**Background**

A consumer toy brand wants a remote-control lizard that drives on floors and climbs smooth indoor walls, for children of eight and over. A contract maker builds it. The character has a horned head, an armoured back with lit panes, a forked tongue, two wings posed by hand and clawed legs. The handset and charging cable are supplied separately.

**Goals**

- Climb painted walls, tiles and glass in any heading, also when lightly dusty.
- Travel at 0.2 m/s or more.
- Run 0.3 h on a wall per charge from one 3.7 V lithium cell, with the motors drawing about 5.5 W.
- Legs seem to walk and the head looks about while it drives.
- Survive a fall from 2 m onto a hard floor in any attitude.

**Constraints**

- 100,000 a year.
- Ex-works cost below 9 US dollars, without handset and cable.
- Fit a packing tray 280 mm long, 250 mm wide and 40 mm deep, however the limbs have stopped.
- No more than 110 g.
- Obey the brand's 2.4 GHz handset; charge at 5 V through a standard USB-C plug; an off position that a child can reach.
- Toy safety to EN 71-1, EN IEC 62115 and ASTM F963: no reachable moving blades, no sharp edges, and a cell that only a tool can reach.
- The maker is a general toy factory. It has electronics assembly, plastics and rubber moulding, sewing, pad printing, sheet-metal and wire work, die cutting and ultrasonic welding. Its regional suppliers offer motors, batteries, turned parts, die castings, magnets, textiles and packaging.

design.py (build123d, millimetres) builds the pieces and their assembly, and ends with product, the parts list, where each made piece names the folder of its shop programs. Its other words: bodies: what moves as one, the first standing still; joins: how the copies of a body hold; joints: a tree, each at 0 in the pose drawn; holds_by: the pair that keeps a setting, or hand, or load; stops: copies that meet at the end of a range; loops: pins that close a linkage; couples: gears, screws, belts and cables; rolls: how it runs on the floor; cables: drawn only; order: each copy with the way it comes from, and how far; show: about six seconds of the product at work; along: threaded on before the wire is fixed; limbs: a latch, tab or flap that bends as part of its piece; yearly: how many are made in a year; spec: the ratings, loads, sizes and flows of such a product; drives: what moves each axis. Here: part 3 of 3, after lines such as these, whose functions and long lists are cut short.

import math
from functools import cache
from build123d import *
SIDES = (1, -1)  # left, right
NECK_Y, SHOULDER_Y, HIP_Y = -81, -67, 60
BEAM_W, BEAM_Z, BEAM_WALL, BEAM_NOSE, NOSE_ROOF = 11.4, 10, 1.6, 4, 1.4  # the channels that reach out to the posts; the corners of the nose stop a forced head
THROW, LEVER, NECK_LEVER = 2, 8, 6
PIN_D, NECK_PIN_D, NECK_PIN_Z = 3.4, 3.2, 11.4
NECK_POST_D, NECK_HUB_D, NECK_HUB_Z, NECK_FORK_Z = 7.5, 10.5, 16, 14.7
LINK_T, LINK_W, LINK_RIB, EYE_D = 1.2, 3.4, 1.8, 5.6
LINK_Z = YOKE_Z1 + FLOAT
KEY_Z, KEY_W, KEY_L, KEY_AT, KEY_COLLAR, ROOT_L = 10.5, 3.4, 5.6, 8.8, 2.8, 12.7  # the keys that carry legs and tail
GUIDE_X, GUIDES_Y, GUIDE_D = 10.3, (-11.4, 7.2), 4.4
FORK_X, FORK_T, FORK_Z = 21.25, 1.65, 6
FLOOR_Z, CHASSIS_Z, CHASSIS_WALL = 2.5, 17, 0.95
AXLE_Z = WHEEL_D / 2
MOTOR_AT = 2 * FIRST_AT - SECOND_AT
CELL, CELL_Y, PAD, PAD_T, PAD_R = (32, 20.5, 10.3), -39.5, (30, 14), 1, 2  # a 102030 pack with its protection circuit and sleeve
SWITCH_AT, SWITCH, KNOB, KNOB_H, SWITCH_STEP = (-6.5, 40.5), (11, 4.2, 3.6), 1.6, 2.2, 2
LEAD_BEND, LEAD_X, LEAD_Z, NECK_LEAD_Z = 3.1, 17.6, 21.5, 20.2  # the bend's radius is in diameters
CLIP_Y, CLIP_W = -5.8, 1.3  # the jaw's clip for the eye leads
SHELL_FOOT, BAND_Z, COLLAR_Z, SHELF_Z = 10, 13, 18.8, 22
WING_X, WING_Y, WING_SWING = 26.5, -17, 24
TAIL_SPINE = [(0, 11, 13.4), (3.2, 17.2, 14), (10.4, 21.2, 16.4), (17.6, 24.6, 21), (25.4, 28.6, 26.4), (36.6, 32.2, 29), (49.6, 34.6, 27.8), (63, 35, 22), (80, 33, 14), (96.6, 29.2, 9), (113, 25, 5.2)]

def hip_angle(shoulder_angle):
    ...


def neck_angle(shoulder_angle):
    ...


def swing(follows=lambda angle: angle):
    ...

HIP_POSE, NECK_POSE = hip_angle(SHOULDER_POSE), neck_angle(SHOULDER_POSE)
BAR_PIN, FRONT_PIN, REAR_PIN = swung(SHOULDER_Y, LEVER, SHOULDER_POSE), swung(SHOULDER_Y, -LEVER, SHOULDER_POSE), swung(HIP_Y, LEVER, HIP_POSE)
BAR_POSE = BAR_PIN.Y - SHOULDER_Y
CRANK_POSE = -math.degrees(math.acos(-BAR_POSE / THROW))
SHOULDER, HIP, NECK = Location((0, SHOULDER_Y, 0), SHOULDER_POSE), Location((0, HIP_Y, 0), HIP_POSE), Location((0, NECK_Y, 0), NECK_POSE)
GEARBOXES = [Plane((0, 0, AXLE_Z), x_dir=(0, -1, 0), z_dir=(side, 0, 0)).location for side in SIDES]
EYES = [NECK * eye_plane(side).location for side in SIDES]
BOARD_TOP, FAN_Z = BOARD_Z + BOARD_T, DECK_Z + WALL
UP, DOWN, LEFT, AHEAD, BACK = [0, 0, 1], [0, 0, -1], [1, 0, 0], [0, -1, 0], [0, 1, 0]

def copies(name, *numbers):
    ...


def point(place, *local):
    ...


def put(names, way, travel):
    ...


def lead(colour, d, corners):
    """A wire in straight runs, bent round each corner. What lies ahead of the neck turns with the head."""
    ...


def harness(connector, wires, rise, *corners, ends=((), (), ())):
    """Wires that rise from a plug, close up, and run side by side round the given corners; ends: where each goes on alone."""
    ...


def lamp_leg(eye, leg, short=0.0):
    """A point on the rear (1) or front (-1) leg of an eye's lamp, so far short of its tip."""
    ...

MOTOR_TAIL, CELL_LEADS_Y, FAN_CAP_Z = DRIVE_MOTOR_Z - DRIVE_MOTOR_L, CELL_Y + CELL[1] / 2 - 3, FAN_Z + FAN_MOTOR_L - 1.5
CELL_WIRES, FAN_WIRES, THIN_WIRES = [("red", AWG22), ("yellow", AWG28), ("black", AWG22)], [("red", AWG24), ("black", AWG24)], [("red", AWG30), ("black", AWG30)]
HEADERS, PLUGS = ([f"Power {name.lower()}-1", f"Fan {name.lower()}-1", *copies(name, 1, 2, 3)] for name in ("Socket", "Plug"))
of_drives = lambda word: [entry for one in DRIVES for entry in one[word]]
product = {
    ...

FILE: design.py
    "joins": [
        *of_drives("joins"), ["Fan motor-1", "Fan housing-1", "glue"], ["Impeller-1", "Fan rotor-1", "press"], ["Tongue-1", "Head-1", "press"],
        # Legs and tail grip their keys, and the chassis's ledges keep them from dropping off
        *([f"{hand} front leg-1", "Shoulder yoke-1", "press"] for hand in ("Left", "Right")),
        *([limb, "Hip yoke-1", "press"] for limb in ("Left rear leg-1", "Right rear leg-1", "Tail-1")),
        *([f"{name}-{n}", other, "glue"] for n in (1, 2) for name, other in (("Eye", "Head-1"), ("Eye lamp", "Jaw-1"))),
        ["Left window-1", "Shell-1", "glue"], ["Right window-1", "Shell-1", "glue"],
        ["Skirt-1", "Skirt tape-1", "glue"], ["Skirt tape-1", "Chassis-1", "glue"], ["Cell pad-1", "Chassis-1", "glue"], ["Cell-1", "Cell pad-1", "glue"], ["Cell pad-2", "Cell-1", "glue"],  # self-adhesive, and peeled off to change
        ["Slider-1", "Switch knob-1", "press"],  # a push fit that may be loose, since the floor traps the slider
        *([part, "Board-1", "solder"] for part in ("Charging socket-1", "Mode switch-1", *HEADERS)),
        *([*pair, "press"] for pair in zip(PLUGS, HEADERS)),  # they latch, and pull out by hand
    ],
    "joints": [
        *of_drives("joints"),
        {"name": "fan", "type": "hinge", "on": "frame", "moves": "fan", "at": [0, 0, FAN_Z], "axis": UP},
        {"name": "fork bar", "type": "slide", "on": "frame", "moves": "fork bar", "at": [GUIDE_X, 0, LINK_Z], "axis": BACK, "range": [-THROW - BAR_POSE, THROW - BAR_POSE]},
        {"name": "shoulder", "type": "hinge", "on": "frame", "moves": "shoulder", "at": [0, SHOULDER_Y, KEY_Z], "axis": UP, "range": swing()},
        {"name": "link", "type": "hinge", "on": "shoulder", "moves": "link", "at": [FRONT_PIN.X, FRONT_PIN.Y, LINK_Z + LINK_T / 2], "axis": UP},
        {"name": "hip", "type": "hinge", "on": "frame", "moves": "hip", "at": [0, HIP_Y, KEY_Z], "axis": UP, "range": swing(hip_angle)},
        {"name": "neck", "type": "hinge", "on": "frame", "moves": "head", "at": [0, NECK_Y, (BEAM_Z + NECK_HUB_Z) / 2], "axis": UP, "range": swing(neck_angle)},
        {"name": "left wing", "type": "hinge", "on": "frame", "moves": "left wing", "at": [WING_X, WING_Y, SHELF_Z - 1], "axis": DOWN, "range": [0, WING_SWING], "holds_by": ["Wing ring-1", "Shell-1"]},
        {"name": "right wing", "type": "hinge", "on": "frame", "moves": "right wing", "at": [-WING_X, WING_Y, SHELF_Z - 1], "axis": UP, "range": [-WING_SWING, 0], "holds_by": ["Wing ring-2", "Shell-1"]},
        {"name": "mode", "type": "slide", "on": "frame", "moves": "slider", "at": [*SWITCH_AT, FLOOR_Z], "axis": LEFT, "range": [-SWITCH_STEP, SWITCH_STEP], "holds_by": ["Switch knob-1", "Mode switch-1"]},
    ],
    "stops": [
        *({"joint": "left wing", "at": at, "between": ["Left wing-1", "Shell-1"]} for at in (0, WING_SWING)),
        *({"joint": "right wing", "at": at, "between": ["Right wing-1", "Shell-1"]} for at in (-WING_SWING, 0)),
        *({"joint": "mode", "at": at, "between": ["Switch knob-1", "Mode switch-1"]} for at in (-SWITCH_STEP, SWITCH_STEP)),
    ],
    "loops": [
        {"between": ["fork bar", "left wheel"], "type": "slot", "at": point(GEARBOXES[0] * Rot(0, 0, CRANK_POSE), THROW, 0, FORK_X + FORK_T / 2), "axis": LEFT, "along": UP},
        {"between": ["fork bar", "shoulder"], "type": "slot", "at": [BAR_PIN.X, BAR_PIN.Y, LINK_Z + LINK_T / 2], "axis": UP, "along": LEFT},
        {"between": ["link", "hip"], "at": [REAR_PIN.X, REAR_PIN.Y, LINK_Z + LINK_T / 2], "axis": UP},
        {"between": ["head", "shoulder"], "type": "slot", "at": point(SHOULDER, 0, -NECK_LEVER, (NECK_PIN_Z + NECK_FORK_Z) / 2), "axis": UP, "along": point(Rot(0, 0, NECK_POSE), *BACK)},
    ],
    "couples": of_drives("couples"),
    "drives": [*of_drives("drives"), {"joint": "fan", "by": ["Fan motor-1", "Fan rotor-1"], "rated": 0.0007, "peak": 0.003, "speed": 210000, "brake": False}],
    "rolls": {"along": AHEAD, "wheels": [["left wheel", "Tyre-1"], ["right wheel", "Tyre-2"]]},
    # Rails: the cell gives 3.7 V, 1.6 A on a wall and 2.5 A with both wheels stalled, through AWG 22 leads, a 3 A plug, a 2.6 A resettable fuse and the
    # transistor that the mode switch turns on. Ahead of that transistor a regulator makes 3.3 V, 40 mA for the eyes and the radio controller, which sleeps at 2 uA.
    # The USB socket's 5 V charges the cell with 0.67 A in an hour and a quarter, only while its thermistor (yellow lead) reads 0 to 50 C; the eyes blink until it is full, with the switch off too.
    # Fan motor: 1.2 A, 30 V MOSFET with freewheel diode and shunt, AWG 24 "fan" leads, 2 A plug. Stalled it would draw 5 A: the controller starts it by a ramp,
    # holds it to 1.8 A, and turns it off after half a second there. Wheel motors: 0.15 A, 0.6 A stalled, a bridge of four MOSFETs each (3 A),
    # AWG 30 "left motor" and "right motor" leads, 1 A plugs. Eye lamps: in parallel, 20 mA, MOSFET and resistor, "eyes" leads.
    # The lamps of the back, the mode switch and the aerial sit on the board. There are no brakes or encoders; the switch's off position cuts all drives.
    "cables": [
        *harness("cell", CELL_WIRES, 24.2, (15.2, 8, 24.2), (LEAD_X, -6, LEAD_Z), (LEAD_X, -15, LEAD_Z), (21.8, CELL_LEADS_Y, 19.2), (21.8, CELL_LEADS_Y, 8.6), (CELL[0] / 2, CELL_LEADS_Y, 8.6)),
        *harness("fan", FAN_WIRES, FAN_CAP_Z, (3.2, 8, FAN_CAP_Z), (1.55, 3.9, FAN_CAP_Z)),
        *harness("left motor", THIN_WIRES, 18.2, (-12, 12, 18.2), (-12, 4, 16), (-12, 1.4 - MOTOR_AT, 16), (MOTOR_TAIL - 2.4, 1.4 - MOTOR_AT, 16), (MOTOR_TAIL - 2.4, 1.4 - MOTOR_AT, AXLE_Z),
                 (MOTOR_TAIL, 1.4 - MOTOR_AT, AXLE_Z)),
        *harness("right motor", THIN_WIRES, LEAD_Z, (-LEAD_X, 8, LEAD_Z), (-LEAD_X, -1.4 - MOTOR_AT, LEAD_Z), (2.4 - MOTOR_TAIL, -1.4 - MOTOR_AT, LEAD_Z), (2.4 - MOTOR_TAIL, -1.4 - MOTOR_AT, AXLE_Z),
                 (-MOTOR_TAIL, -1.4 - MOTOR_AT, AXLE_Z)),
        # The eye leads are clipped to the chassis and to the jaw, and cross both pivots in a slack bow
        *harness("eyes", THIN_WIRES, LEAD_Z + 0.7, (-LEAD_X, 8, LEAD_Z + 0.7), (-LEAD_X, -18, LEAD_Z + 0.7), (0, -42, LEAD_Z + 0.7), (0, -50, LEAD_Z + 0.7), (0, -56, NECK_LEAD_Z), (0, -62, NECK_LEAD_Z),
                 (-2.4, -69, NECK_LEAD_Z), (0, -76, NECK_LEAD_Z), *(point(NECK, x, y, NECK_LEAD_Z) for x, y in ((0, CLIP_Y + 2.5), (0, CLIP_Y - 2), (-3.4, -10.2))),
                 ends=([Vector(lamp_leg(1, 1, 1)) + Vector(0, 0, 3.7), lamp_leg(1, 1, 1)], [Vector(lamp_leg(1, -1, 1)) + Vector(0, 0, 4.3), lamp_leg(1, -1, 1)])),
        *(lead(colour, d, [lamp_leg(1, leg), lamp_leg(0, leg)]) for (colour, d), leg in zip(THIN_WIRES, SIDES)),
    ],
    # The tail bends at every web between its segments, not at its root alone
    "limbs": [{"name": "tail", "of": "Tail-1", "box": [[6, 13.6, 0], [120, 45, 40]], "at": point(HIP, *TAIL_SPINE[1]), "axis": UP, "range": [-8, 8]}],
    "order": [
        {"put": ["Chassis-1"]},
        *of_drives("order"), put("@left drive", UP, 25), put("@right drive", UP, 25), put(copies("Drive screw", 1, 2, 3, 4), UP, 15),
        {"group": "suction unit", "steps": [{"put": ["Fan housing-1"]}, put(["Fan motor-1", "Fan rotor-1"], UP, 16), put("Impeller-1", DOWN, 8)]},
        put("@suction unit", UP, 25), put(copies("Fan screw", 1, 2), UP, 25),
        put("Slider-1", UP, 15),
        {"group": "board", "steps": [{"put": ["Board-1"]}, put("Charging socket-1", DOWN, 5), put(["Mode switch-1", "Switch knob-1"], DOWN, 5), put(HEADERS, UP, 5)]},
        put("@board", UP, 25), put(copies("Board screw", 1, 2), UP, 15),
        put("Cell pad-1", UP, 20), put("Cell-1", UP, 20), put("Cell pad-2", UP, 10),
        put("Jaw-1", UP, 15), put("Post screw-1", UP, 10),
        {"group": "front legs", "steps": [{"put": ["Shoulder yoke-1"]}, put(["Left front leg-1", "Right front leg-1"], DOWN, 16)]},
        put("@front legs", UP, 20), put("Post screw-2", UP, 10),
        {"group": "rear legs", "steps": [{"put": ["Hip yoke-1"]}, put(["Left rear leg-1", "Right rear leg-1", "Tail-1"], DOWN, 16)]},
        put("@rear legs", UP, 20), put("Post screw-3", UP, 10),
        put("Fork bar-1", UP, 25), put("Link-1", UP, 20), put([*copies("Guide screw", 1, 2), *copies("Link screw", 1, 2, 3)], UP, 10),
        put(copies("Eye lamp", 1, 2), UP, 8),
        {"group": "head", "steps": [{"put": ["Head-1"]}, *(put(f"Eye-{n}", at.z_axis.direction, 14) for n, at in enumerate(EYES, 1)), put("Tongue-1", DOWN, 6)]},
        put("@head", UP, 25), put(copies("Head screw", 1, 2), DOWN, 10),
        put(PLUGS, UP, 8),
        {"group": "back", "steps": [{"put": ["Shell-1"]}, put(["Left window-1", "Right window-1"], DOWN, 25), put(["Left wing-1", "Right wing-1"], UP, 12),
                                    put(copies("Wing ring", 1, 2), DOWN, 8), put(copies("Wing screw", 1, 2), DOWN, 12)]},
        put("@back", UP, 30), put(copies("Shell screw", 1, 2, 3, 4), DOWN, 16), put("Skirt tape-1", DOWN, 5), put("Skirt-1", DOWN, 5),
    ],
    "show": [
        {"light": True, "seconds": 0.6},
        {"move": {"left wing": WING_SWING, "right wing": 0}, "seconds": 0.6},
        {"move": {"mode": SWITCH_STEP, "fan": 720}, "seconds": 0.6},
        {"move": {"roll": 190, "fan": 7200, "tail": 8}, "seconds": 3, "steady": True},
        {"move": {"roll": 125, "fan": 9000, "tail": -8}, "seconds": 1, "steady": True},
        {"move": {"left wing": 0, "right wing": -WING_SWING, "tail": 0}, "seconds": 0.6},
    ],
    "spec": {"grams": 97, "volts": 3.7, "watts": 5.5, "run_hours": 0.3},
}
